We need a tracked duct-cleaning robot with a powered brush. We're a small firm that builds to order for duct-cleaning contractors, usually one machine at a time, about 40 a year. Crews keep it for years and fix it on the tailgate, so a worn part has to come off with hand tools and a brush has to change with one. They work in straight runs of galvanised duct between hatches, mostly 300 by 300 mm. It must brush floor and roof there, pressing with about 0.5 kg, and get over sheet laps and screw points up to 5 mm. It must also drive in 400 mm round duct on its tracks alone. If the power drops, the brush must stay at the height it was at. Some crews own single brushes with an M6 internal thread, and those must run on it too.

The console is a separate job and holds drivers, fuses, monitor and stop button. The robot gets 24 V and may draw 200 W. It hangs on a 30 m, 9 mm tether with three 1 mm² cores, fifteen of 0.25 mm² and a 75 ohm coax. Count on 40 N of drag from that in a long run, at 5 m/min or better. The operator sees only the camera picture, so he needs light and a view both ahead and back along the tether. If it dies in there, we drag it out backwards on a hook with up to 200 N. The dust is dry and gets everywhere; nobody hoses it down.

One person lifts it to a ceiling hatch: 12 kg at most without tether, and no longer than 750 mm with the brush on. We have mills, lathes and an assembly bench. Around us are the usual firms for sheet metal, castings, printing, moulding, gears, welding, coating and circuit boards, plus the catalogue suppliers.

## Design

**A long nose on a short track**

The hard part is balance. A brush that touches floor and roof of a 300 mm duct is itself 300 mm across, and it has to hang ahead of the tracks. I put the arm's pivot 88 mm above the floor and the brush axis 154 mm from it. At 24° up, the axis is at 150 mm and the bristles touch both surfaces. At the upper limit of 60°, the axis is at 88 + 154 × sin 60° = 221 mm and the tips reach 371 mm. There the bristles pass 14 mm from the deck's front edge, so a noticeably shorter arm would brush its own hull.

With the arm level, the brush axis is 251 mm ahead of the front wheels. Pressing on the roof with 4.9 N tips the robot with 4.9 × 0.251 = 1.2 N m. I book the robot at 9 kg and estimate its centre of mass 31 mm behind the front axle, which gives 9 × 9.81 × 0.031 = 2.7 N m to resist.

That settles the frame. Each 10 mm side plate weighs about 1.4 kg in steel and 0.5 kg in aluminium. Aluminium plates would take 1.8 kg from a point some 83 mm behind the front axle, or 1.5 N m, and leave nothing over the brush's push. So side plates and rear wall are mild steel, and the lift housing, arm and head are aluminium. The 12 kg limit allows it, and the tracks can use the weight.

The hull is a box of flat plates screwed together. A welded box would have to be machined after welding to get its bearing seats true, and 40 a year doesn't pay back a casting pattern. Flat plates are milled from both faces and drilled along their edges in jigs. The floor is one 2 mm stainless sheet with four bends, its ramps at 45°.

**Tracks**

The wheels stand 165 mm apart, with the belt's ends raised to pulleys at 71 mm. I use L-section timing belt, 12.7 mm wide, on ten-tooth pulleys. One turn moves 10 × 9.525 = 95 mm, so 70 rpm gives 6.7 m/min. A 20 W gearmotor per side gives 1.2 N m at the pulley: 1.2 / 0.0152 = 79 N per track, against 40 N of drag for both. Grip is the real limit: 40 N from 88 N of weight needs a friction coefficient of 0.45.

Motors on the pulley axis would be simplest, but two 90 mm motors end to end need 180 mm and the hull is 140 mm wide inside. They lie lengthwise instead and turn 8 mm shafts through module 1 mitre gears.

The upper run goes under the outer rollers and over the middle one. That leaves 8.5 mm between the teeth of the upper and lower runs, so a 5 mm screw point can push the lower run up without the two rubbing. The price is a backward bend over a 17 mm roller, which is hard on the belt. The belt's tread stands 3 mm proud of the wheel flanges. In a 400 mm round duct, where the tread rides on its outer edge, about 1.2 mm of that is left. The front pulley slides in a slot, drawn forward by a jack screw.

**Lifting, and staying there**

Held level, the arm needs about 2.8 N m: 0.8 for 0.5 kg of brushes at 154 mm, as much again for the push, and 1.2 for 1.4 kg of arm and motors at about 90 mm. A plain gearmotor would need a brake to hold that without power. A linear actuator would take up deck or duct height. A single-start worm on a 40-tooth bronze wheel has a lead angle of atan(1/16) = 3.6°, so it locks by itself. An 8 W gearmotor at 60 rpm raises the arm at 1.5 rpm, or 9° a second, with 5 N m rated. The wheel is rated at 6.8 N m and the drive can peak at 8, so the console's 0.55 A limit matters: it holds the drive to about 5 × 0.55 / 0.4 = 6.9 N m, which is just over the wheel's rating, so the limit must come down to 0.5 A, or 6.3 N m. Two reed switches end the travel at −10° and +60°, each bridged by a diode that lets the arm back off.

**Brushes**

One brush across the full width would need its drive at an end, outside the bristles, where a 300 mm duct has little room. I drive the middle of a cross shaft and put a brush on each side. Over the bristles that is about 244 mm. Hubs that ended 120 mm from the middle would touch the wall once the robot is steered 30 mm to a side, and two such passes would leave some 13 mm of the middle bare. So they end at 105 mm, and the outermost long bristles lean out by 4° to make up for the lost length.

With a friction coefficient of 0.5, the 4.9 N push drags 2.5 N at the tips, or 0.37 N m, before any bristles bend on the floor. A 19 mm gearmotor is rated at 0.23 N m and would run overloaded all the time. A 42 mm brushless one with a 20:1 head gives 1.9 N m at 400 rpm. It sits inside the arm, bedded in heat paste, so the arm cools it. In the hull it would tip the robot less, but its drive would have to pass through the pivot, which the hexagon shaft fills.

The 19 mm motor does suit the crews' lighter single brushes, so one rides on top of the arm with an M6 stud. The twin brushes come off for it. Each slides over a loose cross pin that takes the torque, and one M5 screw in its end keeps it on. The brush hubs are turned nylon, set with bristles by a brush maker.

**Eyes, leads and dust**

The camera and two 2 W lamps turn together on a hollow post, 168° each way from ahead. A stop pin keeps the leads inside the post from winding up. The tether plugs into the rear wall. A distribution board on the floor passes the lines on by plugs and makes the camera's 12 V. The arm's leads leave by a deck plug and hang in a loop beside the fork, inside the bristles.

Covers and floor sit on 1 mm rubber squeezed to 0.8 mm. The drive and brush shafts leave through lip seals, and the laps of the walls get flange sealant. Motors, mitre gears, worm wheel, belts, bearings, seals, camera and connectors are bought.

**Building and mending it**

Each side plate is built up on the bench with its motor, shaft, wheels and rollers, then screwed to the floor. End walls follow, then the deck spine with the turret already on it, the lift and the arm. The leads plug in through the open deck and the covers slide in under the turret. The belts go on after that, from outside and with the front pulley slack, so a worn belt doesn't open the hull.

Pressed into the side plate, a drive shaft's outer bearing would need a bench to change, and the plate has only 11 mm between the shaft's centre and the ramp, too little for a screwed-on housing. So the bearing is pressed on the shaft and only slides into the plate. With the belt, pulley, lift and deck spine off, the motor bracket unscrews and comes out with motor, gears, shaft and both bearings. The lip seal stays in the plate; it is hooked out from outside, and a new one is pushed in with a socket.

**Check against the request**

- *Floor and roof at 300 mm:* met in height, with a reach of 371 mm, but not yet across the width, which takes two passes for each surface, since a 300 mm brush can't press on both at once. The innermost long bristles leave a strip about 73 mm wide down the middle, and the outermost stop about 28 mm short of each wall. So the robot is steered 38 mm to one side, then 38 mm to the other, just over half the strip. The bristles then reach 122 + 38 = 160 mm toward the near wall, which stands at 150, and 122 − 38 = 84 mm the other way, past the 38 + 37 = 75 mm where the other pass's bare strip ends. The hub ends stay 150 − 105 − 38 = 7 mm from the walls, clear of 5 mm screw points. That leaves 3 mm of room, from 37, where the middle is just covered, to 40, where a hub meets a screw point. It is too fine to steer by eye, so the innermost long bristles must lean inward and narrow the strip; by how much is to be worked out. Whether the operator can then hold that line by the picture is to be tested.
- *0.5 kg push:* met on the estimated centre of mass; the tail lifts at about 2.7 / 0.251 = 11 N. The lift can push harder than that, and a snagged brush can also raise the tail. The operator has to back off, but he sees only the picture, so the console needs a limit on the push, still to be worked out.
- *5 mm laps:* met; 8.5 mm between belt runs and about 17 mm under the belly screws.
- *400 mm round duct:* met with a new tread, by only 1.2 mm at the flanges; how far the tread's edge squeezes and wears is to be tested.
- *Brush height held without power:* met by the worm at a standstill; whether it creeps when the robot is shaken on its way out is to be tested.
- *M6 brushes:* met for light brushes, at 400 rpm and 0.23 N m, but missed for heavier ones. A 300 mm one pressed with 0.5 kg takes 0.37 N m on the roof alone, so the spindle needs a stronger motor; its size, its weight and its feed through the thin tether cores are to be worked out. If the bristles start behind the front camera's face, that camera has to come off, and if they start less than 34 mm from the brush's seat, the gear head too. A single brush hides the way ahead from any camera behind it, so the crew has to look the run over before fitting one.
- *5 m/min:* met, 6.7. *40 N drag:* met by the motors; grip on dusty sheet to be tested.
- *24 V, 200 W:* met at the robot's end of the tether; 108 W brush, 58 tracks, 10 lift and 7 for turret, lamps and camera make 183 W. A jammed brush at its 7 A limit would take the total over 200 W for up to two seconds, and both tracks at their 2 A limits would take it to about 221 W. So the console caps the sum at 200 W and takes the excess off the tracks: a jammed brush, the lift at its limit and the rest draw 168 + 12 + 7 = 187 W, which leaves the tracks 13. A track's thin cores drop 1.2 × 2 × 2.1 = 5 V, so the console's drivers must run from 30 V and supply the tether's loss as well; whether they can is a question for you.
- *View ahead and back:* met to the rear, where the tether lies 12° off the middle of the picture. Partly missed ahead: the lift housing and the brushes fill most of the view in a 300 mm duct, and the operator sees beyond them only past and between the bristles. A second small camera with a lamp must go on the front of the gear head, between the brushes, tilted 24° down from the arm so that it looks straight ahead while they touch floor and roof; it needs a lead that follows the arm, a larger deck plug and a way to switch the one coax while all 18 tether contacts are taken, and these are to be worked out. Whether two 2 W lamps are bright enough is to be tested.
- *200 N on the hook:* met; the outer end of the 3 mm stainless tow eye, 4 mm wide and taken as a fixed bar 20 mm long, sees (200 × 20 / 8) / (3 × 4² / 6) = 63 MPa, against a yield of about 205. One M3 screw of the rear wall, if it took the whole pull, would see 200 / 5 = 40 MPa.
- *12 kg:* met at an estimated 9. *750 mm:* met, about 675 from bristle tips to tether boot with the arm level.
- *One tool for a brush:* met, a 4 mm hex key for the twins or a 10 mm spanner for a single one. *Hand tools for worn parts:* met, though a 36 mm track motor doesn't pass the 35 mm gap beside the deck spine, so the lift and the spine have to come off for it and for the drive shafts' bearings. The other bearings are pressed into wheels, front pulleys, gear head, lift and deck spine, each of which unscrews and is swapped whole.
- *Dust:* to be tested, and so is belt life over the small rollers. Their 17 mm is well under the 30 mm or so that L section needs, and a backward bend needs more, so larger rollers or a more flexible belt must be found first.

The model that follows doesn't yet have the front camera, the stronger spindle motor, the inward-leaning bristles or the kinder belt run. All four hold up its release, since you asked for what each one provides.

design.py (build123d, millimetres) builds the pieces and their assembly, and ends with product, the parts list, where each made piece names the folder of its shop programs. Its other words: bodies: what moves as one, the first standing still; joins: how the copies of a body hold; joints: a tree, each at 0 in the pose drawn; stops: copies that meet at the end of a range; couples: gears, screws, belts and cables; rolls: how it runs on the floor; cables: drawn only; order: each copy with the way it comes from, and how far; show: about six seconds of the product at work; along: threaded on before the wire is fixed; yearly: how many are made in a year; spec: the ratings, loads, sizes and flows of such a product; drives: what moves each axis; tools: tool points with their payload. Part 1 of 3:

FILE: design.py
"""Tracked duct-cleaning crawler: two belt tracks, a worm-driven arm with twin brushes, and a panning camera between two lamps.

x points to the tether, y to the robot's right; x = 0 lies midway between the road wheels.
"""

from math import acos, asin, atan2, cos, degrees, hypot, pi, radians, sin, sqrt, tan
from typing import NamedTuple

from build123d import *


# ---------------------------------------------------------------- sizes

# Hull
NOSE, TAIL, HALF_WIDTH = -152, 155, 80
DECK, BELLY = 95.5, 18.5
BELLY_FRONT, BELLY_REAR = -95, 96  # the ramps rise from here at 45 degrees
LIP_FRONT, LIP_REAR = 62.5, 64.5  # undersides of the two overhangs
WALL, WALL_END = 10, 4  # plates, and the end walls where they lap the side plates
FLOOR_T, FLOOR_BEND, COVER_T = 2, 2, 3
GASKET_T, GASKET_GAP = 1, 0.8  # the gaskets of covers and floor are squeezed by a fifth
FLOOR_SEAT = FLOOR_T + GASKET_GAP
BELLY_SCREW_X, RAMP_SCREW_AT = (-68, -23, 23, 68), (15, 48)  # the latter count up each ramp from the belly
SPINE_HALF, SEAM = 25, 0.3
SPINE_T, LEDGE_HALF = 8, 35
RIM = DECK - COVER_T - GASKET_GAP
INNER = HALF_WIDTH - WALL
MID_WALL = HALF_WIDTH - WALL / 2
FRONT_MID, REAR_MID = NOSE + WALL / 2, TAIL - WALL / 2
FRONT_REBATE = 60  # leaves room for the tension blocks
SOCKET_Z, SOCKET_D, SOCKET_FLANGE, SOCKET_PCD = 79, 16, 27, 22
EYE_WIDTH, EYE_REACH, EYE_T, EYE_HOLE = 38, 25, 3, 20
ARM_PLUG_AT, ARM_PLUG_THREAD, ARM_PLUG_PITCH = (-117.5, -46), 10, 0.75
ARM_PLUG_HEADING = 130  # the keyed socket is turned so before its nut is locked: the leads then spring toward the lift housing, away from the bristles
BOARD_X, BOARD_L, BOARD_W, BOARD_T, BOARD_EDGE, STANDOFF = -38, 100, 128, 1.6, 5, 20
BOARD_Z = BELLY + STANDOFF
PLAY, TIGHT = 0.05, 0.01  # of a pilot in its bore, and of a bearing in its seat
FLOAT = 0.2  # end play, on the side that takes no thrust
TOOL_R = 3.2  # inside corners of milled outlines

# Running gear; lengths along an axle count outward from the side plate
AXLE_Z, WHEEL_X, ROLLER_PITCH = 29, 82.5, 38
PULLEY_Z, DRIVE_X, IDLER_X = 71, 129, -139
GEAR_WIDTH = 20
WHEEL_D, DRUM_D, WHEEL_FLANGE, WHEEL_EYE = 52, 46, 2.25, 5
ROLLER_D = 17
ROLLER_PIN, ROLLER_SHOULDER, ROLLER_HEAD, ROLLER_END, ROLLER_THREAD = 6, 16, 10, 20.5, 9.5  # ISO 7379 shoulder screw
BELT_PITCH, BELT_WIDTH, BELT_TOOTH, BELT_TIP, BELT_CORD = 9.525, 12.7, 1.9, 3.25, 0.38  # ISO 5296 section L050
BELT_BACK, BELT_MID = 4.1, 10.5  # back with its rubber tread, which stands 3 proud of the wheels' flanges
PULLEY_TEETH, PULLEY_D, PULLEY_GAP, PULLEY_GAP_DEPTH, PULLEY_TIP_R = 10, 29.56, 3.05, 2.67, 1.2  # ISO 5294 pulley 10 L 050
PULLEY_ROOT_R = 1.6  # the cutter's, under the tips of the belt's teeth
PULLEY_FLANGE_D, PULLEY_FLANGE_T, PULLEY_FROM, PULLEY_TO, PULLEY_HUB = 36.5, 1.5, 3.5, 17.5, 22
RACE_FROM, RACE_TO = 4, 14  # the two bearings of a wheel
TENSION_SLOT, TENSION_T, JACK_RISE = (-2.5, 3.5), 8, 9  # from a new belt, the idler goes 2.5 ahead (4 of stretch and wear) and 3.5 back

# Sealed ball bearings: bore, outside, width; journals that turn with their inner rings are drawn at size and finished to k5
B686, B688, B6000, B6800, B6801, B6803 = (6, 13, 5), (8, 16, 5), (10, 26, 8), (10, 19, 5), (12, 21, 5), (17, 26, 5)
TRACK_SEAL, BRUSH_SEAL = (8, 14, 4), (10, 17, 3)

# Track drive, about the apex of its mitre gears
TRACK_APEX_Y, TRACK_MODULE, TRACK_MOUNT, MITRE_TEETH = 48, 1, 20, 20
TRACK_MOTOR_D, TRACK_MOTOR_L, TRACK_PILOT, TRACK_PCD = 36, 90, 22, 28
BRACKET_FACE, BRACKET_T, BRACKET_HALF, BRACKET_IN, BRACKET_LUG, LUG_R = -29, 8, 15, -21, 7, 9.5
BRACKET_OUT = INNER - TRACK_APEX_Y
MITRE_SCREW_AT, FLAT = 16.5, 0.5

# Arm lift, about the pivot
PIVOT_X, PIVOT_Z, ARM_ANGLE, ARM_LOW, ARM_HIGH = -179.5, 88, 36, -10, 60
NOSE_R, NOSE_HALF, NOSE_FRONT, LIFT_TOP, LIFT_HALF = 24.5, 16, -19.5, 43.5, 23
NOSE_BEVEL = (6.5, 4.5)
COLLAR_FROM, COLLAR_TO, FOOT_END, FOOT_T = 25.5, 32.5, 97.5, 6
FOOT_Z, SHROUD_H = DECK - PIVOT_Z, 13
WORM_MODULE, WORM_D, WORM_HALF, WORM_TEETH, WORM_FACE = 1, 16, 8, 40, 10
WORM_Z = (WORM_D + WORM_MODULE * WORM_TEETH) / 2
WORM_LEAD = pi * WORM_MODULE
WORM_SPAN, WORM_SHOULDER, WORM_END, WORM_SCREW_X, WORM_THROAT = 11.5, 12.3, 30.5, 26.5, 16
WHEEL_OUTSIDE, WHEEL_BORE, WHEEL_BOSS, WHEEL_BOSS_L = 42.8, 20, 26, 3
WHEEL_KEY, WHEEL_KEY_L, WHEEL_KEY_DEPTH = 4, 12, 2.5  # DIN 6885
WHEEL_ROOM, WHEEL_SPAN, LID_T, EAR_AT, EAR_R, EAR_ANGLES = 43.5, 9, 3, 25.5, 4, (158, 40, -40)
LIFT_MOTOR_D, LIFT_MOTOR_L, LIFT_PLATE_T = 28, 56, 3
LIFT_PILOT, LIFT_PCD, LIFT_SHAFT = 12, 23, 4
LIFT_MOTOR_X = COLLAR_TO + LIFT_PLATE_T
LIFT_LEAD_X, LEAD_SLOT, DECK_HOLE = 84, 9, 10  # the motor's lead slides in along a slot in the foot, and its plug passes the hole in the deck
CAP_T, CAP_HEIGHT = 2.5, 21
HEX = 10
LIMIT_Z, LIMIT_TIP, LIMIT_LENGTH, TRIP = 77.5, 2.3, 16, 10  # a reed opens when its magnet is TRIP degrees away
LIMIT_ANGLE = degrees(atan2(PIVOT_Z - LIMIT_Z, NOSE - LIMIT_TIP - PIVOT_X))
BACKLASH = 0.1

# Arm; x runs from the pivot to the brushes
FORK_IN, FORK_OUT, LINK_HALF, FORK_ROOT, FORK_CORNER = 16.5, 23, 19, 50, 6.2
FORK_MID = (FORK_IN + FORK_OUT) / 2
PIVOT_HALF, WASHER_T = FORK_OUT - 0.5, 1.2  # the sawn shaft ends inside the cheeks, so that the washers clamp
BLOCK_FROM, BLOCK_TO, BLOCK_HALF, BLOCK_HEIGHT, BLOCK_STEP = 43, 124, 25, 54, 4
BRUSH_MOTOR_D, BRUSH_MOTOR_L, BRUSH_PILOT, BRUSH_PCD, MOTOR_ROOM = 42, 70, 25, 35, 42.1  # the motor is bedded in heat paste, and the arm is its heat sink
LEAD_WAY, LEAD_WAY_AT, OUTLET_D, OUTLET_L = 10, (18, 13.8), 6, 10  # a channel all along the motor's room takes the outlet on its can, and its lead as it goes in
ELBOW_X, ELBOW_STEM, LEAD_HOLE = 61, 7, 6
ELBOW_AT = (ELBOW_X, LEAD_WAY_AT[0])
SPINDLE_Z, SPINDLE_D, SPINDLE_L, SPINDLE_LUG = 37, 19, 70, 10.5
SPINDLE_GEARHEAD, SPINDLE_SEAM, SPINDLE_TAIL_D, SPINDLE_TAIL = 30, 54, 14, 4
SPINDLE_PILOT, SPINDLE_PCD = 8, 14.5
PLATE_T, HEAD_FLANGE, HEAD_HALF, HEAD_SIDE, HEAD_CORNER, HEAD_ROOM, PINION_ROOM = 4, 5, 20, 38, 4.5, 34, 33
HEAD_FROM = BLOCK_TO + PLATE_T
BRUSH_X, BRUSH_MODULE = 154, 1.5
HEAD_CAP_T, HEAD_BOSS_D, HEAD_BOSS_L, HEAD_SPIGOT = 4, 31, 11, 2
SHAFT_HALF, SHAFT_COLLAR, KEY, KEY_L, KEY_AT = 80, 13, 3, 8, 15  # DIN 6885 key

# Brushes
HUB_D, HUB_FROM, HUB_TO = 32, 32, 105  # short enough to steer 38 to each side, clear of screw points in the walls
HUB_PIN_AT, HUB_SLOT_DEPTH, HUB_SINK, HUB_SINK_D = 3, 5.5, 6, 9.5  # a brush slides over a loose drive pin, which takes the torque; a patch-locked screw in its end keeps it on
LONG_R, SHORT_R, ROWS, TUFTS, TUFT_PITCH, FIRST_TUFT = 150, 120, 16, 5, 13, 10
TUFT_LEAN = 4  # of the outermost long tufts, toward the walls
TUFT_D, TUFT_DEPTH, TUFT_GRIP = 4.5, 8, 0.05  # each tuft is folded round a wire anchor and driven in by the tufting machine
STRANDS, STRAND, FAN, SLANT, SPLAY = 21, 1.1, 9, 4, 1.9

# Camera turret; x is the line of sight, z counts from the deck
PAN_X, PAN_HEADING, LENS_Z = 80, 252, 26
POST_D, POST_TOP, POST_BORE, POST_PORT, POST_PORT_Z = 22, 9, 7.5, 7, 4.75  # bore and port pass the plugs of camera and lamps, 6.5 over their corners
CAMERA_LEAD, LAMP_LEAD, CAMERA_LEAD_RISE, LAMP_LEAD_RISE, LAMP_LEAD_Y = 2.5, 1.2, 1, -1.1, 1.15  # the leads, and where they lie in the port
CRADLE_T, CRADLE_HALF, CRADLE_FRONT, CRADLE_BACK, CRADLE_TAIL, CRADLE_TAIL_HALF = 4.5, 39, 12, -4, -27, 11
LAMP_D, LAMP_L, LAMP_FRONT, LAMP_Y, LAMP_SCREW_X = 28, 34, 32, 30.5, 3
LAMP_BORE, LAMP_DEPTH, LAMP_THREAD, LAMP_PITCH, RING_L, WINDOW_T, SEAL_T = 24.2, 23, 25, 0.75, 3, 2, 1.2
LAMP_FLAT, LAMP_FLAT_FROM = 1, 5
CAMERA_D, CAMERA_L = 25, 48
PAN_MODULE, PAN_TEETH, PINION_TEETH, PAN_FACE, PAN_GEAR_Z, PAN_SCREW_Z = 1, 30, 18, 5, -18.5, -11
PAN_CENTRES = PAN_MODULE * (PAN_TEETH + PINION_TEETH) / 2
PAN_CASE_T, PAN_CASE_X, PAN_CASE_HALF, PAN_FLOOR, PAN_LOWER = 18, (-38, 22), 21, -19.5, -24
PAN_MOTOR_D, PAN_MOTOR_L, PAN_PILOT, PAN_PCD = 16, 34, 6, 11.5
PAN_MOTOR_Z = -SPINE_T - PAN_CASE_T
PAN_STOP_R, PAN_STOP_D = 14, 3  # the gear's long set screw meets this pin, so that the leads can't wind up
PAN_DEAD = degrees(asin(PAN_STOP_D / PAN_STOP_R))  # each side of straight back

# Headers on the board, in a row under each deck cover: place of the middle, and kind
ROW, SMB_LEGS = 47, 5.08
HEADERS = {"arm": ((-34, -ROW), "Arm header"), "upper limit": ((-18, -ROW), "Lead header"), "lift": ((-6, -ROW), "Lead header"), "pan": ((6, -ROW), "Lead header"),
           "left lamp": ((16.5, -ROW), "Lamp header"), "right lamp": ((26, -ROW), "Lamp header"), "left track": ((36.5, -ROW), "Lead header"),
           "lower limit": ((-41, ROW), "Lead header"), "video": ((-30, ROW), "Video jack"), "camera": ((-19, ROW), "Camera header"), "tether": ((8, ROW), "Tether header"),
           "right track": ((36.5, ROW), "Lead header")}
PLUGS = {"Tether header": (30.7, 7.4, 17), "Arm header": (15.7, 7.4, 17), "Lead header": (7.4, 5.8, 10), "Camera header": (7, 4.3, 7.3), "Lamp header": (5.8, 4.3, 7.3),
         "Video jack": (6.4, 6.4, 18)}  # length, width, and height with the plug in

# ---------------------------------------------------------------- frames

X, Y, Z = Vector(1, 0, 0), Vector(0, 1, 0), Vector(0, 0, 1)
SIDES = (-1, 1)  # left, right


def frame(at, z, x=None):
    return Location(Plane(at, x_dir=x, z_dir=z))


def moved(place, point):
    return (place * Pos(point)).position


def aimed(place, way):
    return moved(place, way) - place.position


def polar(r, angle):
    return r * cos(radians(angle)), r * sin(radians(angle))


def square(pcd):
    """Four places on a pitch circle, at 45 degrees."""
    return [polar(pcd / 2, 45 + 90 * k) for k in range(4)]


def axle(x, z, side, turn=0):
    """On the outer face of a side plate, z outward; turn is the angle of its x in the side view."""
    u, v = polar(1, turn)
    return frame((x, side * HALF_WIDTH, z), Y * side, (u, 0, v))


SIDE_PLATE = {s: Pos(0, s * INNER, 0) for s in SIDES}
FRONT_WALL, REAR_WALL = Pos(NOSE, 0, RIM), Pos(TAIL, 0, RIM)
FLOOR, SPINE = Pos(0, 0, BELLY), Pos(0, 0, DECK)
COVER_MID = (SPINE_HALF + SEAM + HALF_WIDTH) / 2
COVER = {s: Pos((NOSE + TAIL) / 2, s * COVER_MID, DECK - COVER_T) for s in SIDES}
EYE = Pos(TAIL, 0, LIP_REAR - EYE_T)
BOARD = Pos(BOARD_X, 0, BOARD_Z)
SOCKET = frame((TAIL, 0, SOCKET_Z), X, Y)
DRIVE = {s: frame((DRIVE_X, s * TRACK_APEX_Y, PULLEY_Z), Z * s, X) for s in SIDES}  # y outward
TRACK_MOTOR = {s: DRIVE[s] * frame((BRACKET_FACE, 0, 0), X, Y) for s in SIDES}
TENSION = {s: frame((IDLER_X, s * (INNER - TENSION_T / 2), PULLEY_Z), -Y, X) for s in SIDES}
LIFT = Pos(PIVOT_X, 0, PIVOT_Z)
WORM = LIFT * frame((0, 0, WORM_Z), X, Z)
LIFT_MOTOR = LIFT * frame((LIFT_MOTOR_X, 0, WORM_Z), -X, Z)
WORM_CAP = LIFT * frame((NOSE_FRONT, 0, WORM_Z), -X, Y)
SHROUD = LIFT * Pos(LIFT_MOTOR_X, 0, FOOT_Z + FOOT_T)
ARM = LIFT * Rot(0, ARM_ANGLE, 0) * Rot(0, 0, 180)
PIVOT = ARM * frame((0, 0, 0), Y, Z)
WHEEL = PIVOT * Rot(0, 0, 90)
BRUSH_MOTOR = ARM * frame((BLOCK_TO, 0, 0), X, Y)
SPINDLE = BRUSH_MOTOR * Pos(0, SPINDLE_Z, 0)
HEAD = ARM * Pos(BRUSH_X, 0, 0)
BRUSH = {s: HEAD * frame((0, 0, 0), Y * -s, X) for s in SIDES}  # z outward
HEAD_CAP = {s: BRUSH[s] * Pos(0, 0, HEAD_HALF) for s in SIDES}
HUB = {s: BRUSH[s] * Pos(0, 0, HUB_FROM) for s in SIDES}
PAN = Pos(PAN_X, 0, DECK)
TURRET = PAN * Rot(0, 0, PAN_HEADING)
PAN_MOTOR = PAN * Pos(-PAN_CENTRES, 0, PAN_MOTOR_Z)
CRADLE = TURRET * Pos(0, 0, POST_TOP)
LAMP = {s: TURRET * frame((LAMP_FRONT, -s * LAMP_Y, LENS_Z), X, -Z) for s in SIDES}
CAMERA = TURRET * frame((0, 0, LENS_Z), X, -Z)

# ---------------------------------------------------------------- holes, screws and turned outlines

PITCH = {2: 0.4, 2.5: 0.45, 3: 0.5, 4: 0.7, 5: 0.8, 6: 1, ARM_PLUG_THREAD: ARM_PLUG_PITCH}
CORE = {2: 1.6, 2.5: 2.05, 3: 2.5, 4: 3.3, 5: 4.2, 6: 5, ARM_PLUG_THREAD: 9.25}
CLEARANCE = {2: 2.4, 2.5: 2.9, 3: 3.4, 4: 4.5, 5: 5.5, 6: 6.6}
SUNK_HEAD = 2.24  # ISO 10642 head, in diameters
LEAD_IN = 0.3
PINS = ("ISO2338", "ISO8752")  # dowels, and slotted spring pins


class Bore(NamedTuple):
    """A drilled hole: plain, reamed, sunk (countersunk) or tapped. For the last two, d is the screw's size."""

    kind: str
    d: float
    at: Vector
    way: Vector
    depth: float
    through: bool = True

    @property
    def drill(self):
        if self.kind == "reamed":
            return round(self.d - 0.21, 1)
        return CORE[self.d] if self.kind == "tapped" else CLEARANCE[self.d] if self.kind == "sunk" else self.d

    @property
    def drilled(self):
        """Depth of the drill's full diameter."""
        return self.depth + (0 if self.through else 2 * PITCH[self.d] if self.kind == "tapped" else 0.6 if self.kind == "reamed" else 0)

    @property
    def mouth(self):
        return SUNK_HEAD * self.d + 0.1 if self.kind == "sunk" else self.d + 2 * LEAD_IN if self.kind == "reamed" else 0

    def outline(self):
        r = self.drill / 2 if self.kind == "sunk" else self.d / 2
        mouth = [(self.mouth / 2, 0), (r, self.mouth / 2 - r)] if self.mouth else [(r, 0)]
        rest = [(self.drill / 2, self.depth), (self.drill / 2, self.drilled)] if self.drilled > self.depth else []
        return [(0, 0), *mouth, (r, self.depth), *rest, (0, self.drilled + (0 if self.through else 0.3 * self.drill))]

    def seen_from(self, place):
        return self._replace(at=moved(place.inverse(), self.at), way=aimed(place.inverse(), self.way))


def bore(kind, d, at, way, depth, through=True):
    return Bore(kind, d, Vector(at), Vector(way), depth, through)


class Screws:
    """A set of like screws or pins. Each spot is the middle of the head's bearing face and the way of the shank; grip is what is clamped."""

    def __init__(self, standard, d, length, grip, spots):
        self.standard, self.d, self.length, self.grip = standard, d, length, grip
        self.spots = [(moved(place, at), aimed(place, way)) for place, at, way in spots]
        self.name = f"{standard} {'' if standard in PINS else 'M'}{d:g}x{length:g}"
        self.places = [frame(at, -way) for at, way in self.spots]

    def clear(self, which=slice(None), skip=0, depth=None):
        """Their holes in what they clamp."""
        sunk = self.standard == "ISO10642" and not skip
        return [bore("sunk" if sunk else "plain", self.d if sunk else CLEARANCE[self.d], at + way * skip, way, depth or self.grip - skip) for at, way in self.spots[which]]

    def tapped(self, which=slice(None), through=None):
        """Their threads in what they hold on to; through is its thickness, if they pass it."""
        depth = through or round(self.length - self.grip + 1.6 * PITCH[self.d], 1)
        return [bore("tapped", self.d, at + way * self.grip, way, depth, bool(through)) for at, way in self.spots[which]]

    def reamed(self, start, depth, which=slice(None), through=False, under=0):
        """Dowel holes that open at start along the pin; a negative depth runs back."""
        return [bore("reamed", self.d - under, at + way * start, way * (1 if depth > 0 else -1), abs(depth), through) for at, way in self.spots[which]]


def holes(place, *lists):
    return [h.seen_from(place) for some in lists for h in some]


def half(screws, side):
    """The screws of one side; the left ones are listed first."""
    n = len(screws.spots) // 2
    return slice(0, n) if side < 0 else slice(n, None)


def half_section(points):
    points = [p for p, q in zip(points, points[1:] + points[:1]) if hypot(p[0] - q[0], p[1] - q[1]) > 1e-6]
    return Face(Wire.make_polygon([(r, 0, z) for r, z in points]))


def drill(bores):
    add([Solid.revolve(half_section(b.outline()), 360, Axis.Z).moved(frame(b.at, b.way)) for b in bores], mode=Mode.SUBTRACT)


class Turned(NamedTuple):
    """Steps (diameter, from, to) along z, outside and inside; a fourth size makes a step a cone. Outer corners are chamfered by edge."""

    outside: list
    inside: list = []
    edge: float = LEAD_IN

    def line(self, inner=False):
        """(radius, z) from the low end to the high one."""
        steps, out, points = self.inside if inner else self.outside, -1 if inner else 1, []
        for k, (d, a, b, *cone) in enumerate(steps):
            ends = []
            for size, z, way, other in ((d, a, 1, steps[k - 1] if k else None), ((cone or [d])[0], b, -1, steps[k + 1] if k + 1 < len(steps) else None)):
                drop = out * (size - (other[3] if way > 0 and len(other) > 3 else other[0])) / 2 if other else 9
                c = min(self.edge, (b - a) / 3) if size and not cone and drop > 1.5 * self.edge and not (inner and other) else 0
                ends.append([(size / 2 - out * c, z), (size / 2, z + way * c)][::way] if c else [(size / 2, z)])
            points += ends[0] + ends[1]
        return [p for k, p in enumerate(points) if not k or p != points[k - 1]]

    def section(self):
        return half_section(self.line() + (self.line(True) or [(0, self.outside[0][1]), (0, self.outside[-1][2])])[::-1])


def corners(sketch, *near):
    return [sketch.vertices().sort_by_distance((x, y, 0))[0] for x, y in near]


O = Location()

# Every screw and set screw goes in with medium thread locker, and the laps of walls and spine with flange sealant
COVER_X, LEDGE_Y, END_Y = (-130, -43, 44, 131), 30.5, 50
cover_spots = lambda s: [(x, s * y) for x in COVER_X for y in (LEDGE_Y, MID_WALL)] + [(FRONT_MID, s * END_Y), (REAR_MID, s * END_Y)]
COVER_SCREWS = Screws("ISO10642", 3, 8, DECK - RIM, [(O, (x, y, DECK), -Z) for s in SIDES for x, y in cover_spots(s)])
SPINE_SCREWS = Screws("ISO10642", 3, 10, DECK - RIM, [(O, (x, s * 17, DECK), -Z) for x in (FRONT_MID, REAR_MID) for s in SIDES])
FRONT_SCREWS = Screws("ISO10642", 3, 10, WALL_END, [(O, (NOSE, s * MID_WALL, z), X) for s in SIDES for z in (79, 87)])
REAR_SCREWS = Screws("ISO10642", 3, 10, WALL_END, [(O, (TAIL, s * MID_WALL, z), -X) for s in SIDES for z in (72.5, 85.5)])
BELLY_SCREWS = Screws("ISO7380", 3, 8, FLOOR_SEAT, [(O, (x, s * MID_WALL, BELLY), Z) for s in SIDES for x in BELLY_SCREW_X])
RAMPS = [Pos(x, 0, BELLY) * Rot(0, 0, 90 - 90 * u) * Rot(0, -45, 0) for x, u in zip((BELLY_FRONT, BELLY_REAR), SIDES)]  # x runs up the ramp, z into the hull
RAMP_SCREWS = Screws("ISO7380", 3, 8, FLOOR_SEAT, [(ramp, (x, s * MID_WALL, 0), Z) for ramp in RAMPS for s in SIDES for x in RAMP_SCREW_AT])
LIP_SCREWS = Screws("ISO7380", 3, 8, FLOOR_SEAT, [(O, (x, s * END_Y, z), Z) for x, z in ((FRONT_MID, LIP_FRONT), (REAR_MID, LIP_REAR)) for s in SIDES])
EYE_SCREWS = Screws("ISO4762", 4, 12, EYE_T + FLOOR_SEAT, [(EYE, (-WALL / 2, s * 13.5, 0), Z) for s in SIDES])
BOARD_SCREWS = Screws("ISO7380", 3, 6, BOARD_T, [(BOARD, (u * (BOARD_L / 2 - BOARD_EDGE), s * (BOARD_W / 2 - BOARD_EDGE), BOARD_T), -Z) for u in (-1, 0, 1) for s in SIDES])
SOCKET_SCREWS = Screws("ISO7380", 2.5, 8, 2.5, [(SOCKET, (u, v, 2.5), -Z) for u, v in square(SOCKET_PCD)])
WHEEL_SCREWS = Screws("ISO7380", 5, 20, RACE_TO, [(axle(x, AXLE_Z, s), (0, 0, RACE_TO), -Z) for s in SIDES for x in (-WHEEL_X, WHEEL_X)])
IDLER_SCREWS = Screws("ISO7380", 5, 30, RACE_TO + WALL, [(axle(IDLER_X, PULLEY_Z, s), (0, 0, RACE_TO), -Z) for s in SIDES])
JACK_SCREWS = Screws("ISO7380", 4, 20, WALL_END, [(O, (NOSE, s * (INNER - TENSION_T / 2), PULLEY_Z + JACK_RISE), X) for s in SIDES])
CAP_SCREWS = Screws("ISO10642", 3, 10, GEAR_WIDTH - 16, [(axle(DRIVE_X, PULLEY_Z, s), (0, 0, GEAR_WIDTH), -Z) for s in SIDES])
BRACKET_MID = BRACKET_FACE + BRACKET_T / 2
BRACKET_SCREWS = Screws("ISO10642", 4, 16, WALL, [(DRIVE[s], (BRACKET_MID, BRACKET_OUT + WALL, z), -Y) for s in SIDES for z in (-10.5, 10.5)])
BRACKET_DOWELS = Screws("ISO2338", 3, 10, 5, [(DRIVE[s], (BRACKET_MID, BRACKET_OUT + 5, z), -Y) for s in SIDES for z in (-4, 4)])
TRACK_MOTOR_SCREWS = Screws("ISO4762", 3, 12, BRACKET_T, [(TRACK_MOTOR[s], (u, v, BRACKET_T), -Z) for s in SIDES for u, v in square(TRACK_PCD)])
FOOT_SCREWS = Screws("ISO7380", 4, 25, FOOT_T + SHROUD_H, [(SHROUD, (x - LIFT_MOTOR_X, s * 18.7, SHROUD_H), -Z) for x in (43, 88) for s in SIDES])
LID_SCREWS = Screws("ISO10642", 2.5, 8, LID_T, [(LIFT, (u, -NOSE_HALF, v), Y) for u, v in (polar(EAR_AT, a) for a in EAR_ANGLES)])
WORM_CAP_SCREWS = Screws("ISO7380", 3, 8, CAP_T, [(WORM_CAP, (s * 12.5, 0, CAP_T), -Z) for s in SIDES])
LIFT_PLATE_SCREWS = Screws("ISO10642", 3, 8, LIFT_PLATE_T, [(LIFT_MOTOR, (u * 9, s * 18.7, 0), Z) for u in SIDES for s in SIDES])
LIFT_MOTOR_SCREWS = Screws("ISO10642", 2.5, 6, LIFT_PLATE_T, [(LIFT_MOTOR, (u, v, LIFT_PLATE_T), -Z) for u, v in square(LIFT_PCD)])
GREASE_PLUG = Screws("ISO4762", 6, 6, 0, [(LIFT, (WORM_SCREW_X, 0, LIFT_TOP), -Z)])
PIVOT_SCREWS = Screws("ISO7380", 5, 10, FORK_OUT + WASHER_T - PIVOT_HALF, [(ARM, (0, s * (FORK_OUT + WASHER_T), 0), Y * -s) for s in SIDES])
BRUSH_MOTOR_SCREWS = Screws("ISO10642", 3, 8, PLATE_T, [(BRUSH_MOTOR, (u, v, PLATE_T), -Z) for u, v in square(BRUSH_PCD)])
SPINDLE_SCREWS = Screws("ISO10642", 2, 8, PLATE_T, [(SPINDLE, (s * SPINDLE_PCD / 2, 0, PLATE_T), -Z) for s in SIDES])
HEAD_SCREWS = Screws("ISO4762", 4, 16, HEAD_FLANGE + PLATE_T, [(ARM, (HEAD_FROM + HEAD_FLANGE, s * 18, v * 23), -X) for s in SIDES for v in SIDES])
HEAD_DOWELS = Screws("ISO2338", 3, 14, HEAD_FLANGE + PLATE_T, [(ARM, (HEAD_FROM + HEAD_FLANGE, s * 10, s * 23), -X) for s in SIDES])
NOSE_SCREWS = Screws("ISO10642", 3, 10, PLATE_T, [(ARM, (HEAD_FROM, s * 10, -s * 23), -X) for s in SIDES])  # these keep the motors in while the head is off
HEAD_CAP_SCREWS = Screws("ISO4762", 3, 8, HEAD_CAP_T, [(HEAD_CAP[s], (u * 14.5, v * 14.5, HEAD_CAP_T), -Z) for s in SIDES for u in SIDES for v in SIDES])
HUB_PINS = Screws("ISO2338", 4, 20, 0, [(HUB[s], (10, 0, HUB_PIN_AT), -X) for s in SIDES])
HUB_SCREWS = Screws("ISO4762", 5, 30, HUB_TO - HUB_SINK - SHAFT_HALF, [(BRUSH[s], (0, 0, HUB_TO - HUB_SINK), -Z) for s in SIDES])
PAN_CASE_SCREWS = Screws("ISO4762", 3, 16, 12, [(PAN, (x, s * 16, -SPINE_T - 12), Z) for x in (-33, 17) for s in SIDES])
PAN_DOWELS = Screws("ISO2338", 3, 10, 5, [(PAN, (-15, s * 17, -SPINE_T + 4.5), -Z) for s in SIDES])
PAN_STOP = Screws("ISO8752", PAN_STOP_D, 10, 5, [(PAN, (PAN_STOP_R, 0, -SPINE_T - 5), Z)])
PAN_MOTOR_SCREWS = Screws("ISO10642", 2, 10, PAN_FLOOR - PAN_MOTOR_Z, [(PAN_MOTOR, (0, s * PAN_PCD / 2, PAN_FLOOR - PAN_MOTOR_Z), -Z) for s in SIDES])
CRADLE_SCREWS = Screws("ISO10642", 3, 10, CRADLE_T, [(CRADLE, (5, s * 5, CRADLE_T), -Z) for s in SIDES])
LAMP_SCREWS = Screws("ISO7380", 3, 8, LENS_Z - LAMP_D / 2 - POST_TOP, [(CRADLE, (LAMP_SCREW_X, -s * LAMP_Y, 0), Z) for s in SIDES])
CAMERA_SCREWS = Screws("ISO7380", 3, 8, CRADLE_T, [(CRADLE, (x, 0, 0), Z) for x in (-15, -22)])
ROLLER_X = (-ROLLER_PITCH, 0, ROLLER_PITCH)
LIMITS = [frame((NOSE, s * FORK_MID, LIMIT_Z), -X) for s in SIDES]
FIRST, SECOND = slice(0, 2), slice(2, 4)

# ---------------------------------------------------------------- hull


def floor_line(inset):
    """The underside in the side view, so far inside its outer face."""
    slip = inset * tan(radians(22.5))
    return [(NOSE, LIP_FRONT + inset), (BELLY_FRONT - (LIP_FRONT - BELLY) + slip, LIP_FRONT + inset), (BELLY_FRONT + slip, BELLY + inset),
            (BELLY_REAR - slip, BELLY + inset), (BELLY_REAR + LIP_REAR - BELLY - slip, LIP_REAR + inset), (TAIL, LIP_REAR + inset)]


def cover_threads(on):
    """The threads of the deck covers' screws whose place passes the test."""
    return [h for h in COVER_SCREWS.tapped() if on(h.at.X, h.at.Y)]


def side_plate_holes(s):
    out = lambda x, z: (x, s * HALF_WIDTH, z)
    return holes(SIDE_PLATE[s], cover_threads(lambda x, y: s * y > INNER), *(k.tapped(half(k, s)) for k in (FRONT_SCREWS, REAR_SCREWS, BELLY_SCREWS)),
                 [h for h in RAMP_SCREWS.tapped() if s * h.at.Y > 0],
                 [bore("tapped", 5, out(x, AXLE_Z), Y * -s, WALL) for x in (-WHEEL_X, *ROLLER_X, WHEEL_X)],
                 BRACKET_SCREWS.clear(half(BRACKET_SCREWS, s)), BRACKET_DOWELS.reamed(5, -5.5, half(BRACKET_DOWELS, s)))


def seat(d, depth, throat, length):
    """A bearing seat with its lead-in, and the smaller bore behind it; z runs into the piece."""
    return half_section([(0, 0), (d / 2 + LEAD_IN, 0), (d / 2, LEAD_IN), (d / 2, depth), (throat / 2, depth), (throat / 2, length), (0, length)])


def cut_seat(at, way, *sizes):
    add(Solid.revolve(seat(*sizes), 360, Axis.Z).moved(frame(at, way)), mode=Mode.SUBTRACT)


def side_plate(s):
    under = floor_line(FLOOR_SEAT)
    front, rear = NOSE + WALL_END, TAIL - WALL_END
    with BuildPart() as p:
        with BuildSketch(Plane.XZ) as sk:
            Polygon((front, RIM), (front, under[0][1]), *under[1:-1], (rear, under[-1][1]), (rear, RIM), align=None)
            fillet(corners(sk, under[1], under[4]), FLOOR_BEND + FLOOR_SEAT)
            fillet(corners(sk, under[2], under[3]), FLOOR_BEND - GASKET_GAP)
            with Locations((IDLER_X + sum(TENSION_SLOT) / 2, PULLEY_Z)):
                SlotCenterToCenter(TENSION_SLOT[1] - TENSION_SLOT[0], CLEARANCE[5], mode=Mode.SUBTRACT)
        extrude(amount=-s * WALL)
        cut_seat((DRIVE_X, 0, PULLEY_Z), Y * s, B688[1], B688[2], TRACK_SEAL[1], WALL)  # H7: the bearing slides in and out with the drive
        drill(side_plate_holes(s))
    return p.part


def make_left_side_plate():
    return side_plate(-1)


def make_right_side_plate():
    return side_plate(1)


FRONT_WALL_HOLES = holes(FRONT_WALL, FRONT_SCREWS.clear(), JACK_SCREWS.clear(), [bore("tapped", 6, k.position, X, WALL) for k in LIMITS],
                         cover_threads(lambda x, y: x == FRONT_MID), SPINE_SCREWS.tapped(FIRST), LIP_SCREWS.tapped(FIRST))
REAR_WALL_HOLES = holes(REAR_WALL, REAR_SCREWS.clear(), SOCKET_SCREWS.tapped(through=WALL), [bore("plain", SOCKET_D + 0.2, SOCKET.position, -X, WALL)],
                        cover_threads(lambda x, y: x == REAR_MID), SPINE_SCREWS.tapped(SECOND), LIP_SCREWS.tapped(SECOND), EYE_SCREWS.tapped())


def end_wall(inward, lip, rebate, bores):
    height = RIM - lip - FLOOR_SEAT
    with BuildPart() as p:
        for half_width, thickness in ((HALF_WIDTH, WALL_END), (rebate, WALL)):
            with BuildSketch(Plane.YZ):
                Rectangle(2 * half_width, height, align=(Align.CENTER, Align.MAX))
            extrude(amount=inward * thickness)
        drill(bores)
    return p.part


def make_front_wall():
    return end_wall(1, LIP_FRONT, FRONT_REBATE, FRONT_WALL_HOLES)


def make_rear_wall():
    return end_wall(-1, LIP_REAR, INNER - 0.1, REAR_WALL_HOLES)


FLOOR_HOLES = holes(FLOOR, BELLY_SCREWS.clear(), RAMP_SCREWS.clear(), LIP_SCREWS.clear(), EYE_SCREWS.clear(skip=EYE_T),
                    [bore("plain", 4.2, (at.X, at.Y, BELLY), Z, FLOOR_T) for at, _ in BOARD_SCREWS.spots])
GASKET_HOLES = [h._replace(d=h.d + 0.3, depth=FLOOR_T + GASKET_T) for h in FLOOR_HOLES]
GASKET_INSET = FLOOR_T + (GASKET_GAP - GASKET_T) / 2


def floor_layer(inset, thickness):
    """The side view of a sheet that follows the underside, so far inside its outer face."""
    under, over = ([(x, z - BELLY) for x, z in floor_line(t)] for t in (inset, inset + thickness))
    with BuildSketch() as sk:
        Polygon(*under, *over[::-1], align=None)
        for line, t in ((under, inset), (over, inset + thickness)):
            fillet(corners(sk, line[1], line[4]), FLOOR_BEND + t)
            fillet(corners(sk, line[2], line[3]), FLOOR_BEND + FLOOR_T - t)
    return sk.sketch


def make_floor_pan():
    section = floor_layer(0, FLOOR_T)
    with BuildPart() as p:
        with BuildSketch(Plane.XZ):
            add(section)
        extrude(amount=HALF_WIDTH, both=True)
        drill(FLOOR_HOLES)
    return p.part


def make_floor_gasket():  # one sheet lines the pan: it has no joint to leak, and it insulates under the board
    section = floor_layer(GASKET_INSET, GASKET_T)
    with BuildPart() as p:
        with BuildSketch(Plane.XZ):
            add(section)
        extrude(amount=HALF_WIDTH, both=True)
        drill(GASKET_HOLES)
    return p.part


SPINE_HOLES = holes(SPINE, SPINE_SCREWS.clear(), [h._replace(depth=SPINE_T - COVER_T - GASKET_GAP, through=True) for h in cover_threads(lambda x, y: abs(y) == LEDGE_Y)],
                    FOOT_SCREWS.tapped(through=SPINE_T), PAN_CASE_SCREWS.tapped(), PAN_DOWELS.reamed(4.5, -5),
                    [bore("plain", DECK_HOLE, (PIVOT_X + LIFT_LEAD_X, 0, DECK), -Z, SPINE_T), bore("plain", PAN_STOP_D, (PAN_X + PAN_STOP_R, 0, DECK - SPINE_T), Z, PAN_STOP.length - PAN_STOP.grip, False)])


def make_deck_spine():
    with BuildPart() as p:
        with BuildSketch():
            with Locations(((NOSE + TAIL) / 2, 0)):
                Rectangle(TAIL - NOSE, 2 * SPINE_HALF)
        extrude(amount=RIM - DECK)
        with BuildSketch(Plane.XY.offset(RIM - DECK)):  # ledges for the covers, between the end walls
            with Locations(((NOSE + TAIL) / 2, 0)):
                Rectangle(TAIL - NOSE - 2 * WALL - 0.2, 2 * LEDGE_HALF)
        extrude(amount=DECK - RIM - SPINE_T)
        cut_seat((PAN_X, 0, -SPINE_T), Z, B6801[1] - TIGHT, B6801[2], 17, SPINE_T)
        drill(SPINE_HOLES)
    return p.part


COVER_L, COVER_W = TAIL - NOSE, HALF_WIDTH - SPINE_HALF - SEAM
COVER_HOLES = {s: holes(COVER[s], COVER_SCREWS.clear(half(COVER_SCREWS, s), depth=COVER_T), [bore("tapped", ARM_PLUG_THREAD, (*ARM_PLUG_AT, DECK), -Z, COVER_T)] * (s < 0)) for s in SIDES}


def deck_cover(s):
    with BuildPart() as p:
        with BuildSketch():
            RectangleRounded(COVER_L, COVER_W, 1)
        extrude(amount=COVER_T)
        drill(COVER_HOLES[s])
    return p.part


def make_left_cover():
    return deck_cover(-1)


def make_right_cover():
    return deck_cover(1)


def make_cover_gasket():
    with BuildPart() as p:
        with BuildSketch():
            RectangleRounded(COVER_L, COVER_W, 1)
            with Locations((0, (LEDGE_HALF + INNER) / 2 - COVER_MID)):
                RectangleRounded(COVER_L - 2 * WALL, INNER - LEDGE_HALF, 2, mode=Mode.SUBTRACT)
            with Locations(*[(h.at.X, h.at.Y) for h in COVER_HOLES[1]]):
                Circle(CLEARANCE[3] / 2, mode=Mode.SUBTRACT)
        extrude(amount=GASKET_T / 2, both=True)
    return p.part


def make_tow_eye():
    with BuildPart() as p:
        with BuildSketch() as sk:
            with Locations((-WALL, 0)):
                Rectangle(WALL + EYE_REACH, EYE_WIDTH, align=(Align.MIN, Align.CENTER))
            fillet(sk.vertices().group_by(Axis.X)[-1], EYE_WIDTH / 2 - 1)
            with Locations((EYE_REACH - 4 - EYE_HOLE / 2, 0)):
                Circle(EYE_HOLE / 2, mode=Mode.SUBTRACT)
        extrude(amount=EYE_T)
        drill(holes(EYE, EYE_SCREWS.clear(depth=EYE_T)))
    return p.part


def make_board():
    with BuildPart() as p:
        with BuildSketch():
            RectangleRounded(BOARD_L, BOARD_W, 3)
            with GridLocations(BOARD_L / 2 - BOARD_EDGE, BOARD_W - 2 * BOARD_EDGE, 3, 2):
                Circle(1.6, mode=Mode.SUBTRACT)
            with Locations(HEADERS["video"][0]), GridLocations(SMB_LEGS, SMB_LEGS, 2, 2):
                Circle(0.85, mode=Mode.SUBTRACT)
        extrude(amount=BOARD_T)
    return p.part


# ---------------------------------------------------------------- running gear

CLIP_GROOVE, CLIP_LUG = (16.8, RACE_FROM - 1.1, RACE_FROM), 2.1  # DIN 472 groove for a 16 bore, with an inverted circlip JV 16
WHEEL_SEAT = B688[1] - TIGHT  # N7, as the outer rings turn under the load
ROAD_WHEEL = Turned([(WHEEL_D, 1, 1 + WHEEL_FLANGE), (DRUM_D, 1 + WHEEL_FLANGE, GEAR_WIDTH - WHEEL_FLANGE), (WHEEL_D, GEAR_WIDTH - WHEEL_FLANGE, GEAR_WIDTH)],
                    [(WHEEL_SEAT, 1, CLIP_GROOVE[1]), CLIP_GROOVE, (WHEEL_SEAT, RACE_FROM, RACE_TO), (13, RACE_TO, 17.5), (WHEEL_EYE, 17.5, GEAR_WIDTH)])
STUB_AXLE = Turned([(13, 0, 1.5), (10.3, 1.5, RACE_FROM), (B688[0], RACE_FROM, RACE_TO - 0.2)], [(5.2, 0, RACE_TO - 0.2)], 0.2)
ROLLER = Turned([(11, 0.2, 1.2), (ROLLER_D, 1.2, ROLLER_END)], [(ROLLER_PIN + 0.1, 0.2, ROLLER_SHOULDER - 0.2), (ROLLER_HEAD + 0.5, ROLLER_SHOULDER - 0.2, ROLLER_END)], 0.5)
PULLEY_BACK = PULLEY_FROM - PULLEY_FLANGE_T
PULLEY_OUTSIDE = [(PULLEY_FLANGE_D, PULLEY_BACK, PULLEY_FROM), (PULLEY_D, PULLEY_FROM, PULLEY_TO)]
DRIVE_PULLEY = Turned(PULLEY_OUTSIDE, [(B688[0] + 0.02, PULLEY_BACK, PULLEY_TO)])
IDLER_PULLEY = Turned(PULLEY_OUTSIDE, [(13.5, PULLEY_BACK, RACE_FROM), (WHEEL_SEAT, RACE_FROM, PULLEY_TO)])
CAP_OUTSIDE = [(PULLEY_FLANGE_D, PULLEY_TO, PULLEY_TO + PULLEY_FLANGE_T), (PULLEY_HUB, PULLEY_TO + PULLEY_FLANGE_T, GEAR_WIDTH)]
SHAFT_END = GEAR_WIDTH - CAP_SCREWS.grip
SINK = (SUNK_HEAD * 3 + 0.1 - CLEARANCE[3]) / 2
DRIVE_CAP = Turned([(B688[0] - 0.03, SHAFT_END, PULLEY_TO), *CAP_OUTSIDE], [(CLEARANCE[3], SHAFT_END, GEAR_WIDTH - SINK), (CLEARANCE[3], GEAR_WIDTH - SINK, GEAR_WIDTH, CLEARANCE[3] + 2 * SINK)])
IDLER_CAP = Turned([(WHEEL_SEAT + 0.06, RACE_TO, PULLEY_TO), *CAP_OUTSIDE], [(13, RACE_TO, PULLEY_TO), (9, PULLEY_TO, GEAR_WIDTH)])
APEX = TRACK_APEX_Y - HALF_WIDTH
INBOARD_RACE = APEX + BRACKET_IN + BRACKET_LUG
DRIVE_SHAFT = Turned([(B686[0], INBOARD_RACE - B686[2], INBOARD_RACE + FLOAT), (B688[0], INBOARD_RACE + FLOAT, APEX + TRACK_MOUNT), (10.3, APEX + TRACK_MOUNT, -WALL), (B688[0], -WALL, SHAFT_END)])
SHAFT_FLATS = [(APEX + MITRE_SCREW_AT - 0.5, 6), (BELT_MID, 6)]  # middle, length
DRIVE_SHAFT_HOLES = holes(axle(DRIVE_X, PULLEY_Z, 1), CAP_SCREWS.tapped(slice(1, 2)))
PULLEY_HOLES = [bore("tapped", 4, (PULLEY_D / 2 - PULLEY_GAP_DEPTH, 0, BELT_MID), -X, PULLEY_D / 2 - PULLEY_GAP_DEPTH - 3)]


def turned(outline, bores=()):
    with BuildPart() as p:
        revolve(outline.section(), Axis.Z)
        if bores:
            drill(bores)
    return p.part


def make_road_wheel():
    return turned(ROAD_WHEEL)


def make_stub_axle():
    return turned(STUB_AXLE)


def make_roller():
    return turned(ROLLER)


def pulley_gap():
    """One tooth gap with 20 degree flanks, open toward +x, and the air over the rounded tips on either side."""
    rim = PULLEY_D / 2
    root, out = rim - PULLEY_GAP_DEPTH, rim + 4
    flare = PULLEY_GAP / 2 + (out - root) * tan(radians(20))
    with BuildSketch() as blank:
        Circle(rim)
        Polygon((root, -PULLEY_GAP / 2), (out, -flare), (out, flare), (root, PULLEY_GAP / 2), align=None, mode=Mode.SUBTRACT)
        fillet(corners(blank, *[(rim, s * PULLEY_GAP) for s in SIDES]), PULLEY_TIP_R)
        fillet(corners(blank, *[(root, s * PULLEY_GAP / 2) for s in SIDES]), PULLEY_ROOT_R)
    with BuildSketch() as sk:
        with Locations((out, 0)):
            Rectangle(out, 0.38 * PULLEY_D, align=(Align.MAX, Align.CENTER))
        add(blank.sketch, mode=Mode.SUBTRACT)
    return sk.sketch


def pulley(outline, bores=()):
    gap = pulley_gap()
    with BuildPart() as p:
        revolve(outline.section(), Axis.Z)
        with BuildSketch(Plane.XY.offset(PULLEY_FROM)):
            with PolarLocations(0, PULLEY_TEETH):
                add(gap)
        extrude(amount=PULLEY_TO - PULLEY_FROM, mode=Mode.SUBTRACT)
        if bores:
            drill(bores)
    return p.part


def make_drive_pulley():
    return pulley(DRIVE_PULLEY, [h._replace(at=h.at + X, depth=h.depth + 1) for h in PULLEY_HOLES])


def make_idler_pulley():
    return pulley(IDLER_PULLEY)


def make_drive_cap():
    return turned(DRIVE_CAP)


def make_idler_cap():
    return turned(IDLER_CAP)


def cut_flat(radius, middle, length):
    """A flat for a set screw, facing +x."""
    with Locations((radius - FLAT, 0, middle)):
        Box(2 * radius, 2 * radius, length, align=(Align.MIN, Align.CENTER, Align.CENTER), mode=Mode.SUBTRACT)


def make_drive_shaft():
    with BuildPart() as p:
        revolve(DRIVE_SHAFT.section(), Axis.Z)
        for middle, length in SHAFT_FLATS:
            cut_flat(B688[0] / 2, middle, length)
        drill(DRIVE_SHAFT_HOLES)
    return p.part


BRACKET_HOLES = holes(DRIVE[1], TRACK_MOTOR_SCREWS.clear(half(TRACK_MOTOR_SCREWS, 1)), BRACKET_SCREWS.tapped(SECOND), BRACKET_DOWELS.reamed(5, 5.5, SECOND))


def make_motor_bracket():
    with BuildPart() as p:
        with Locations((BRACKET_FACE, BRACKET_IN, 0)):
            Box(BRACKET_T, BRACKET_OUT - BRACKET_IN, 2 * BRACKET_HALF, align=(Align.MIN, Align.MIN, Align.CENTER))
        with BuildSketch(Plane.XZ.offset(-BRACKET_IN)) as sk:  # lug for the shaft's inboard bearing
            Circle(LUG_R)
            Rectangle(-BRACKET_FACE, 2 * LUG_R, align=(Align.MAX, Align.CENTER))
            with Locations((BRACKET_MID, 0)):
                Rectangle(BRACKET_T, 2 * BRACKET_HALF)
            fillet(corners(sk, *[(BRACKET_FACE + BRACKET_T, s * LUG_R) for s in SIDES]), 5.2)
        extrude(amount=-BRACKET_LUG)
        cut_seat((0, BRACKET_IN + BRACKET_LUG, 0), -Y, B686[1] - TIGHT, B686[2], 10.5, BRACKET_LUG)
        cut_seat((BRACKET_FACE, 0, 0), X, TRACK_PILOT + PLAY, BRACKET_T, 1, BRACKET_T)
        drill(BRACKET_HOLES)
    return p.part


TENSION_X, TENSION_Y = (NOSE + WALL_END - IDLER_X - TENSION_SLOT[0], 10.5), (-5.5, 14.5)  # with the belt tight, the block shuts the slot against dust
TENSION_HOLES = [bore("tapped", 5, (0, 0, TENSION_T / 2), -Z, TENSION_T), bore("tapped", 4, (TENSION_X[0], JACK_RISE, 0), X, TENSION_X[1] - TENSION_X[0])]


def make_tension_block():
    with BuildPart() as p:
        with BuildSketch():
            with Locations((sum(TENSION_X) / 2, sum(TENSION_Y) / 2)):
                RectangleRounded(TENSION_X[1] - TENSION_X[0], TENSION_Y[1] - TENSION_Y[0], 1)
        extrude(amount=TENSION_T / 2, both=True)
        drill(TENSION_HOLES)
    return p.part


# The belt's way, anticlockwise as seen from the left: centre, and radius of the teeth's roots (negative where its back touches)
ON_DRUM, ON_PULLEY = DRUM_D / 2 + BELT_TOOTH, PULLEY_D / 2
BELT_WAY = [((DRIVE_X, PULLEY_Z), ON_PULLEY), ((WHEEL_X, AXLE_Z), ON_DRUM), ((ROLLER_PITCH, AXLE_Z), -ROLLER_D / 2 - BELT_BACK), ((0, AXLE_Z), ROLLER_D / 2 + BELT_TOOTH),
            ((-ROLLER_PITCH, AXLE_Z), -ROLLER_D / 2 - BELT_BACK), ((-WHEEL_X, AXLE_Z), ON_DRUM), ((IDLER_X, PULLEY_Z), ON_PULLEY), ((-WHEEL_X, AXLE_Z), ON_DRUM), ((WHEEL_X, AXLE_Z), ON_DRUM)]


def belt_line(out):
    """Arcs and straights of the belt, so far outside the teeth's roots."""
    rounds = [(Vector(*c), r + out) for c, r in BELT_WAY]
    normals = [atan2((b - a).Y, (b - a).X) - acos((r - q) / (b - a).length) for (a, r), (b, q) in zip(rounds, rounds[1:] + rounds[:1])]
    on = lambda k, angle: rounds[k][0] + Vector(cos(angle), sin(angle)) * rounds[k][1]
    edges = []
    for k, (_, r) in enumerate(rounds):
        start, end = normals[k - 1], normals[k]
        wrap = (end - start) % (2 * pi) - (2 * pi if r < 0 else 0)
        edges += [Edge.make_three_point_arc(on(k, start), on(k, start + wrap / 2), on(k, end)), Edge.make_line(on(k, end), on((k + 1) % len(rounds), end))]
    return edges


def belt_teeth():
    """Place and heading of each tooth on the line of the cords; the first sits in the middle of the drive pulley's wrap."""
    edges = belt_line(BELT_CORD)
    length = sum(e.length for e in edges)
    count, teeth = round(length / BELT_PITCH), []
    for k in range(count):
        run = (edges[0].length / 2 + k * length / count) % length
        for e in edges:
            if run <= e.length:
                teeth.append((e @ (run / e.length), e % (run / e.length)))
                break
            run -= e.length
    return teeth


BELT_TEETH = belt_teeth()


def pulley_turn(x):
    """The angle at which a belt tooth lies in the pulley at x."""
    centre = Vector(x, PULLEY_Z)
    tooth = min((at for at, _ in BELT_TEETH), key=lambda at: (at - centre - Vector(x / abs(x), 1) * (ON_PULLEY / sqrt(2))).length)
    return degrees(atan2((tooth - centre).Y, (tooth - centre).X))


def make_belt():
    foot = BELT_TIP / 2 + (BELT_TOOTH + 0.6) * tan(radians(20))
    with BuildPart() as p:
        with BuildSketch(Plane.XZ):
            add(Face(Wire(belt_line(BELT_BACK)), [Wire(belt_line(0))]))
            with Locations(*[Location(at, degrees(atan2(way.Y, way.X))) for at, way in BELT_TEETH]):
                Polygon((-foot, BELT_CORD - 0.6), (foot, BELT_CORD - 0.6), (BELT_TIP / 2, BELT_CORD + BELT_TOOTH), (-BELT_TIP / 2, BELT_CORD + BELT_TOOTH), align=None)
        extrude(amount=BELT_WIDTH / 2, both=True)
    return p.part


# ---------------------------------------------------------------- gears


def flank(module, teeth, steps=5):
    """(radius, half the tooth's angle) up a 20 degree involute flank."""
    pitch, involute = module * teeth / 2, lambda a: tan(a) - a
    base, root, tip = pitch * cos(radians(20)), pitch - 1.25 * module, pitch + module
    start = max(base, root)
    radii = [root] * (root < base) + [start + (tip - start) * k / steps for k in range(steps + 1)]
    return [(r, (pi * module - BACKLASH) / (4 * pitch) + involute(radians(20)) - involute(acos(min(base / r, 1)))) for r in radii]

def spur_outline(module, teeth, turn=0):
    """A tooth points along +x."""
    side, edges = flank(module, teeth), []
    at = lambda r, a: Vector(r * cos(a + turn), r * sin(a + turn))
    for k in range(teeth):
        mid, step = 2 * pi * k / teeth, 2 * pi / teeth
        up, down = [at(r, mid - a) for r, a in side], [at(r, mid + a) for r, a in side[::-1]]
        edges += [Edge.make_spline(up), Edge.make_three_point_arc(up[-1], at(side[-1][0], mid), down[0]), Edge.make_spline(down),
                  Edge.make_three_point_arc(down[-1], at(side[0][0], mid + step / 2), at(side[0][0], mid + step - side[0][1]))]
    return Face(Wire(edges))


def mitre_toe(module):
    """From the apex to the toe's face."""
    return round(0.7 * module * (MITRE_TEETH / 2 + 1.25 / sqrt(2)) - 0.2, 1)


def mitre_gear(module, bore_d, hub):
    """A straight bevel gear for shafts at right angles: apex at the origin, hub (diameter, to) toward +z, a gap along +x."""
    r, toe = module * MITRE_TEETH / 2, 0.7
    cone = lambda h, k=1: (k * (r + h / sqrt(2)), k * (r - h / sqrt(2)))
    virtual = MITRE_TEETH * sqrt(2)
    side = [(q * sin(pi / virtual - a), q * cos(pi / virtual - a) - module * virtual / 2) for q, a in flank(module, virtual, 3)]
    side.append((side[-1][0] + 0.3 * module, side[-1][1] + 0.5 * module))
    gap = [Wire.make_polygon([(cone(h, k)[0], t * k, cone(h, k)[1]) for t, h in side + [(-t, h) for t, h in side[::-1]]]) for k in (0.55, 1.1)]
    back, face = cone(-1.8 * module), mitre_toe(module)
    rim = [(bore_d / 2, face), (2 * toe * r - face, face), cone(module, toe), cone(module), back]
    for d, to in hub:
        rim += [(d / 2, rim[-1][1]), (d / 2, to)]
    with BuildPart() as p:
        revolve(half_section(rim + [(bore_d / 2, hub[-1][1])]), Axis.Z)
        with PolarLocations(0, MITRE_TEETH):
            add(Solid.make_loft(gap, ruled=True), mode=Mode.SUBTRACT)
    return p.part


TRACK_MITRE_HOLE = bore("tapped", 4, (8, 0, MITRE_SCREW_AT), -X, 5.5)
PINION_MOUNT = BRUSH_X - HEAD_FROM - 0.5
BRUSH_PINION_HOLE = bore("tapped", 5, (10, 0, 21.5), -X, 7.5)


def make_track_mitre():
    with BuildPart() as p:
        add(mitre_gear(TRACK_MODULE, B688[0] + 0.02, [(16, TRACK_MOUNT)]))
        drill([TRACK_MITRE_HOLE])
    return p.part


def make_brush_pinion():
    with BuildPart() as p:
        add(mitre_gear(BRUSH_MODULE, 8.02, [(20, PINION_MOUNT)]))
        drill([BRUSH_PINION_HOLE])
    return p.part


def make_brush_gear():
    with BuildPart() as p:
        add(mitre_gear(BRUSH_MODULE, B6000[0] + 0.02, [(20, HEAD_HALF - 0.5), (15, HEAD_HALF)]))
        Box(B6000[0] / 2 + 1.4, KEY + 0.02, 2 * HEAD_HALF, align=(Align.MIN, Align.CENTER, Align.CENTER), mode=Mode.SUBTRACT)
    return p.part


# ---------------------------------------------------------------- arm lift

FOOT_TOP = FOOT_Z + FOOT_T
LIFT_HOLES = holes(LIFT, LID_SCREWS.tapped(), WORM_CAP_SCREWS.tapped(), LIFT_PLATE_SCREWS.tapped(through=COLLAR_TO - COLLAR_FROM), FOOT_SCREWS.clear(skip=SHROUD_H),
                   GREASE_PLUG.tapped(through=LIFT_TOP - WORM_Z - WORM_THROAT / 2 + 1))


def nose_outline(top):
    """The round nose under the pivot, with lobes for the lid's screws, up to that height."""
    (x, z), (_, low) = polar(EAR_AT, EAR_ANGLES[0]), polar(EAR_AT, EAR_ANGLES[2])
    lobe, knee, notch, heel = (x - EAR_R, z + EAR_R), (x - EAR_R, z - EAR_R), (NOSE_FRONT, z + EAR_R), (NOSE_R + 0.2, low - EAR_R)
    with BuildSketch() as sk:
        Polygon(notch, lobe, knee, polar(NOSE_R - 0.2, 192), polar(NOSE_R - 0.2, -76), heel, (heel[0], top), (NOSE_FRONT, top), align=None)
        fillet(corners(sk, lobe, knee, heel), EAR_R)
        fillet(corners(sk, notch), TOOL_R)
        Circle(NOSE_R)
    return sk.sketch
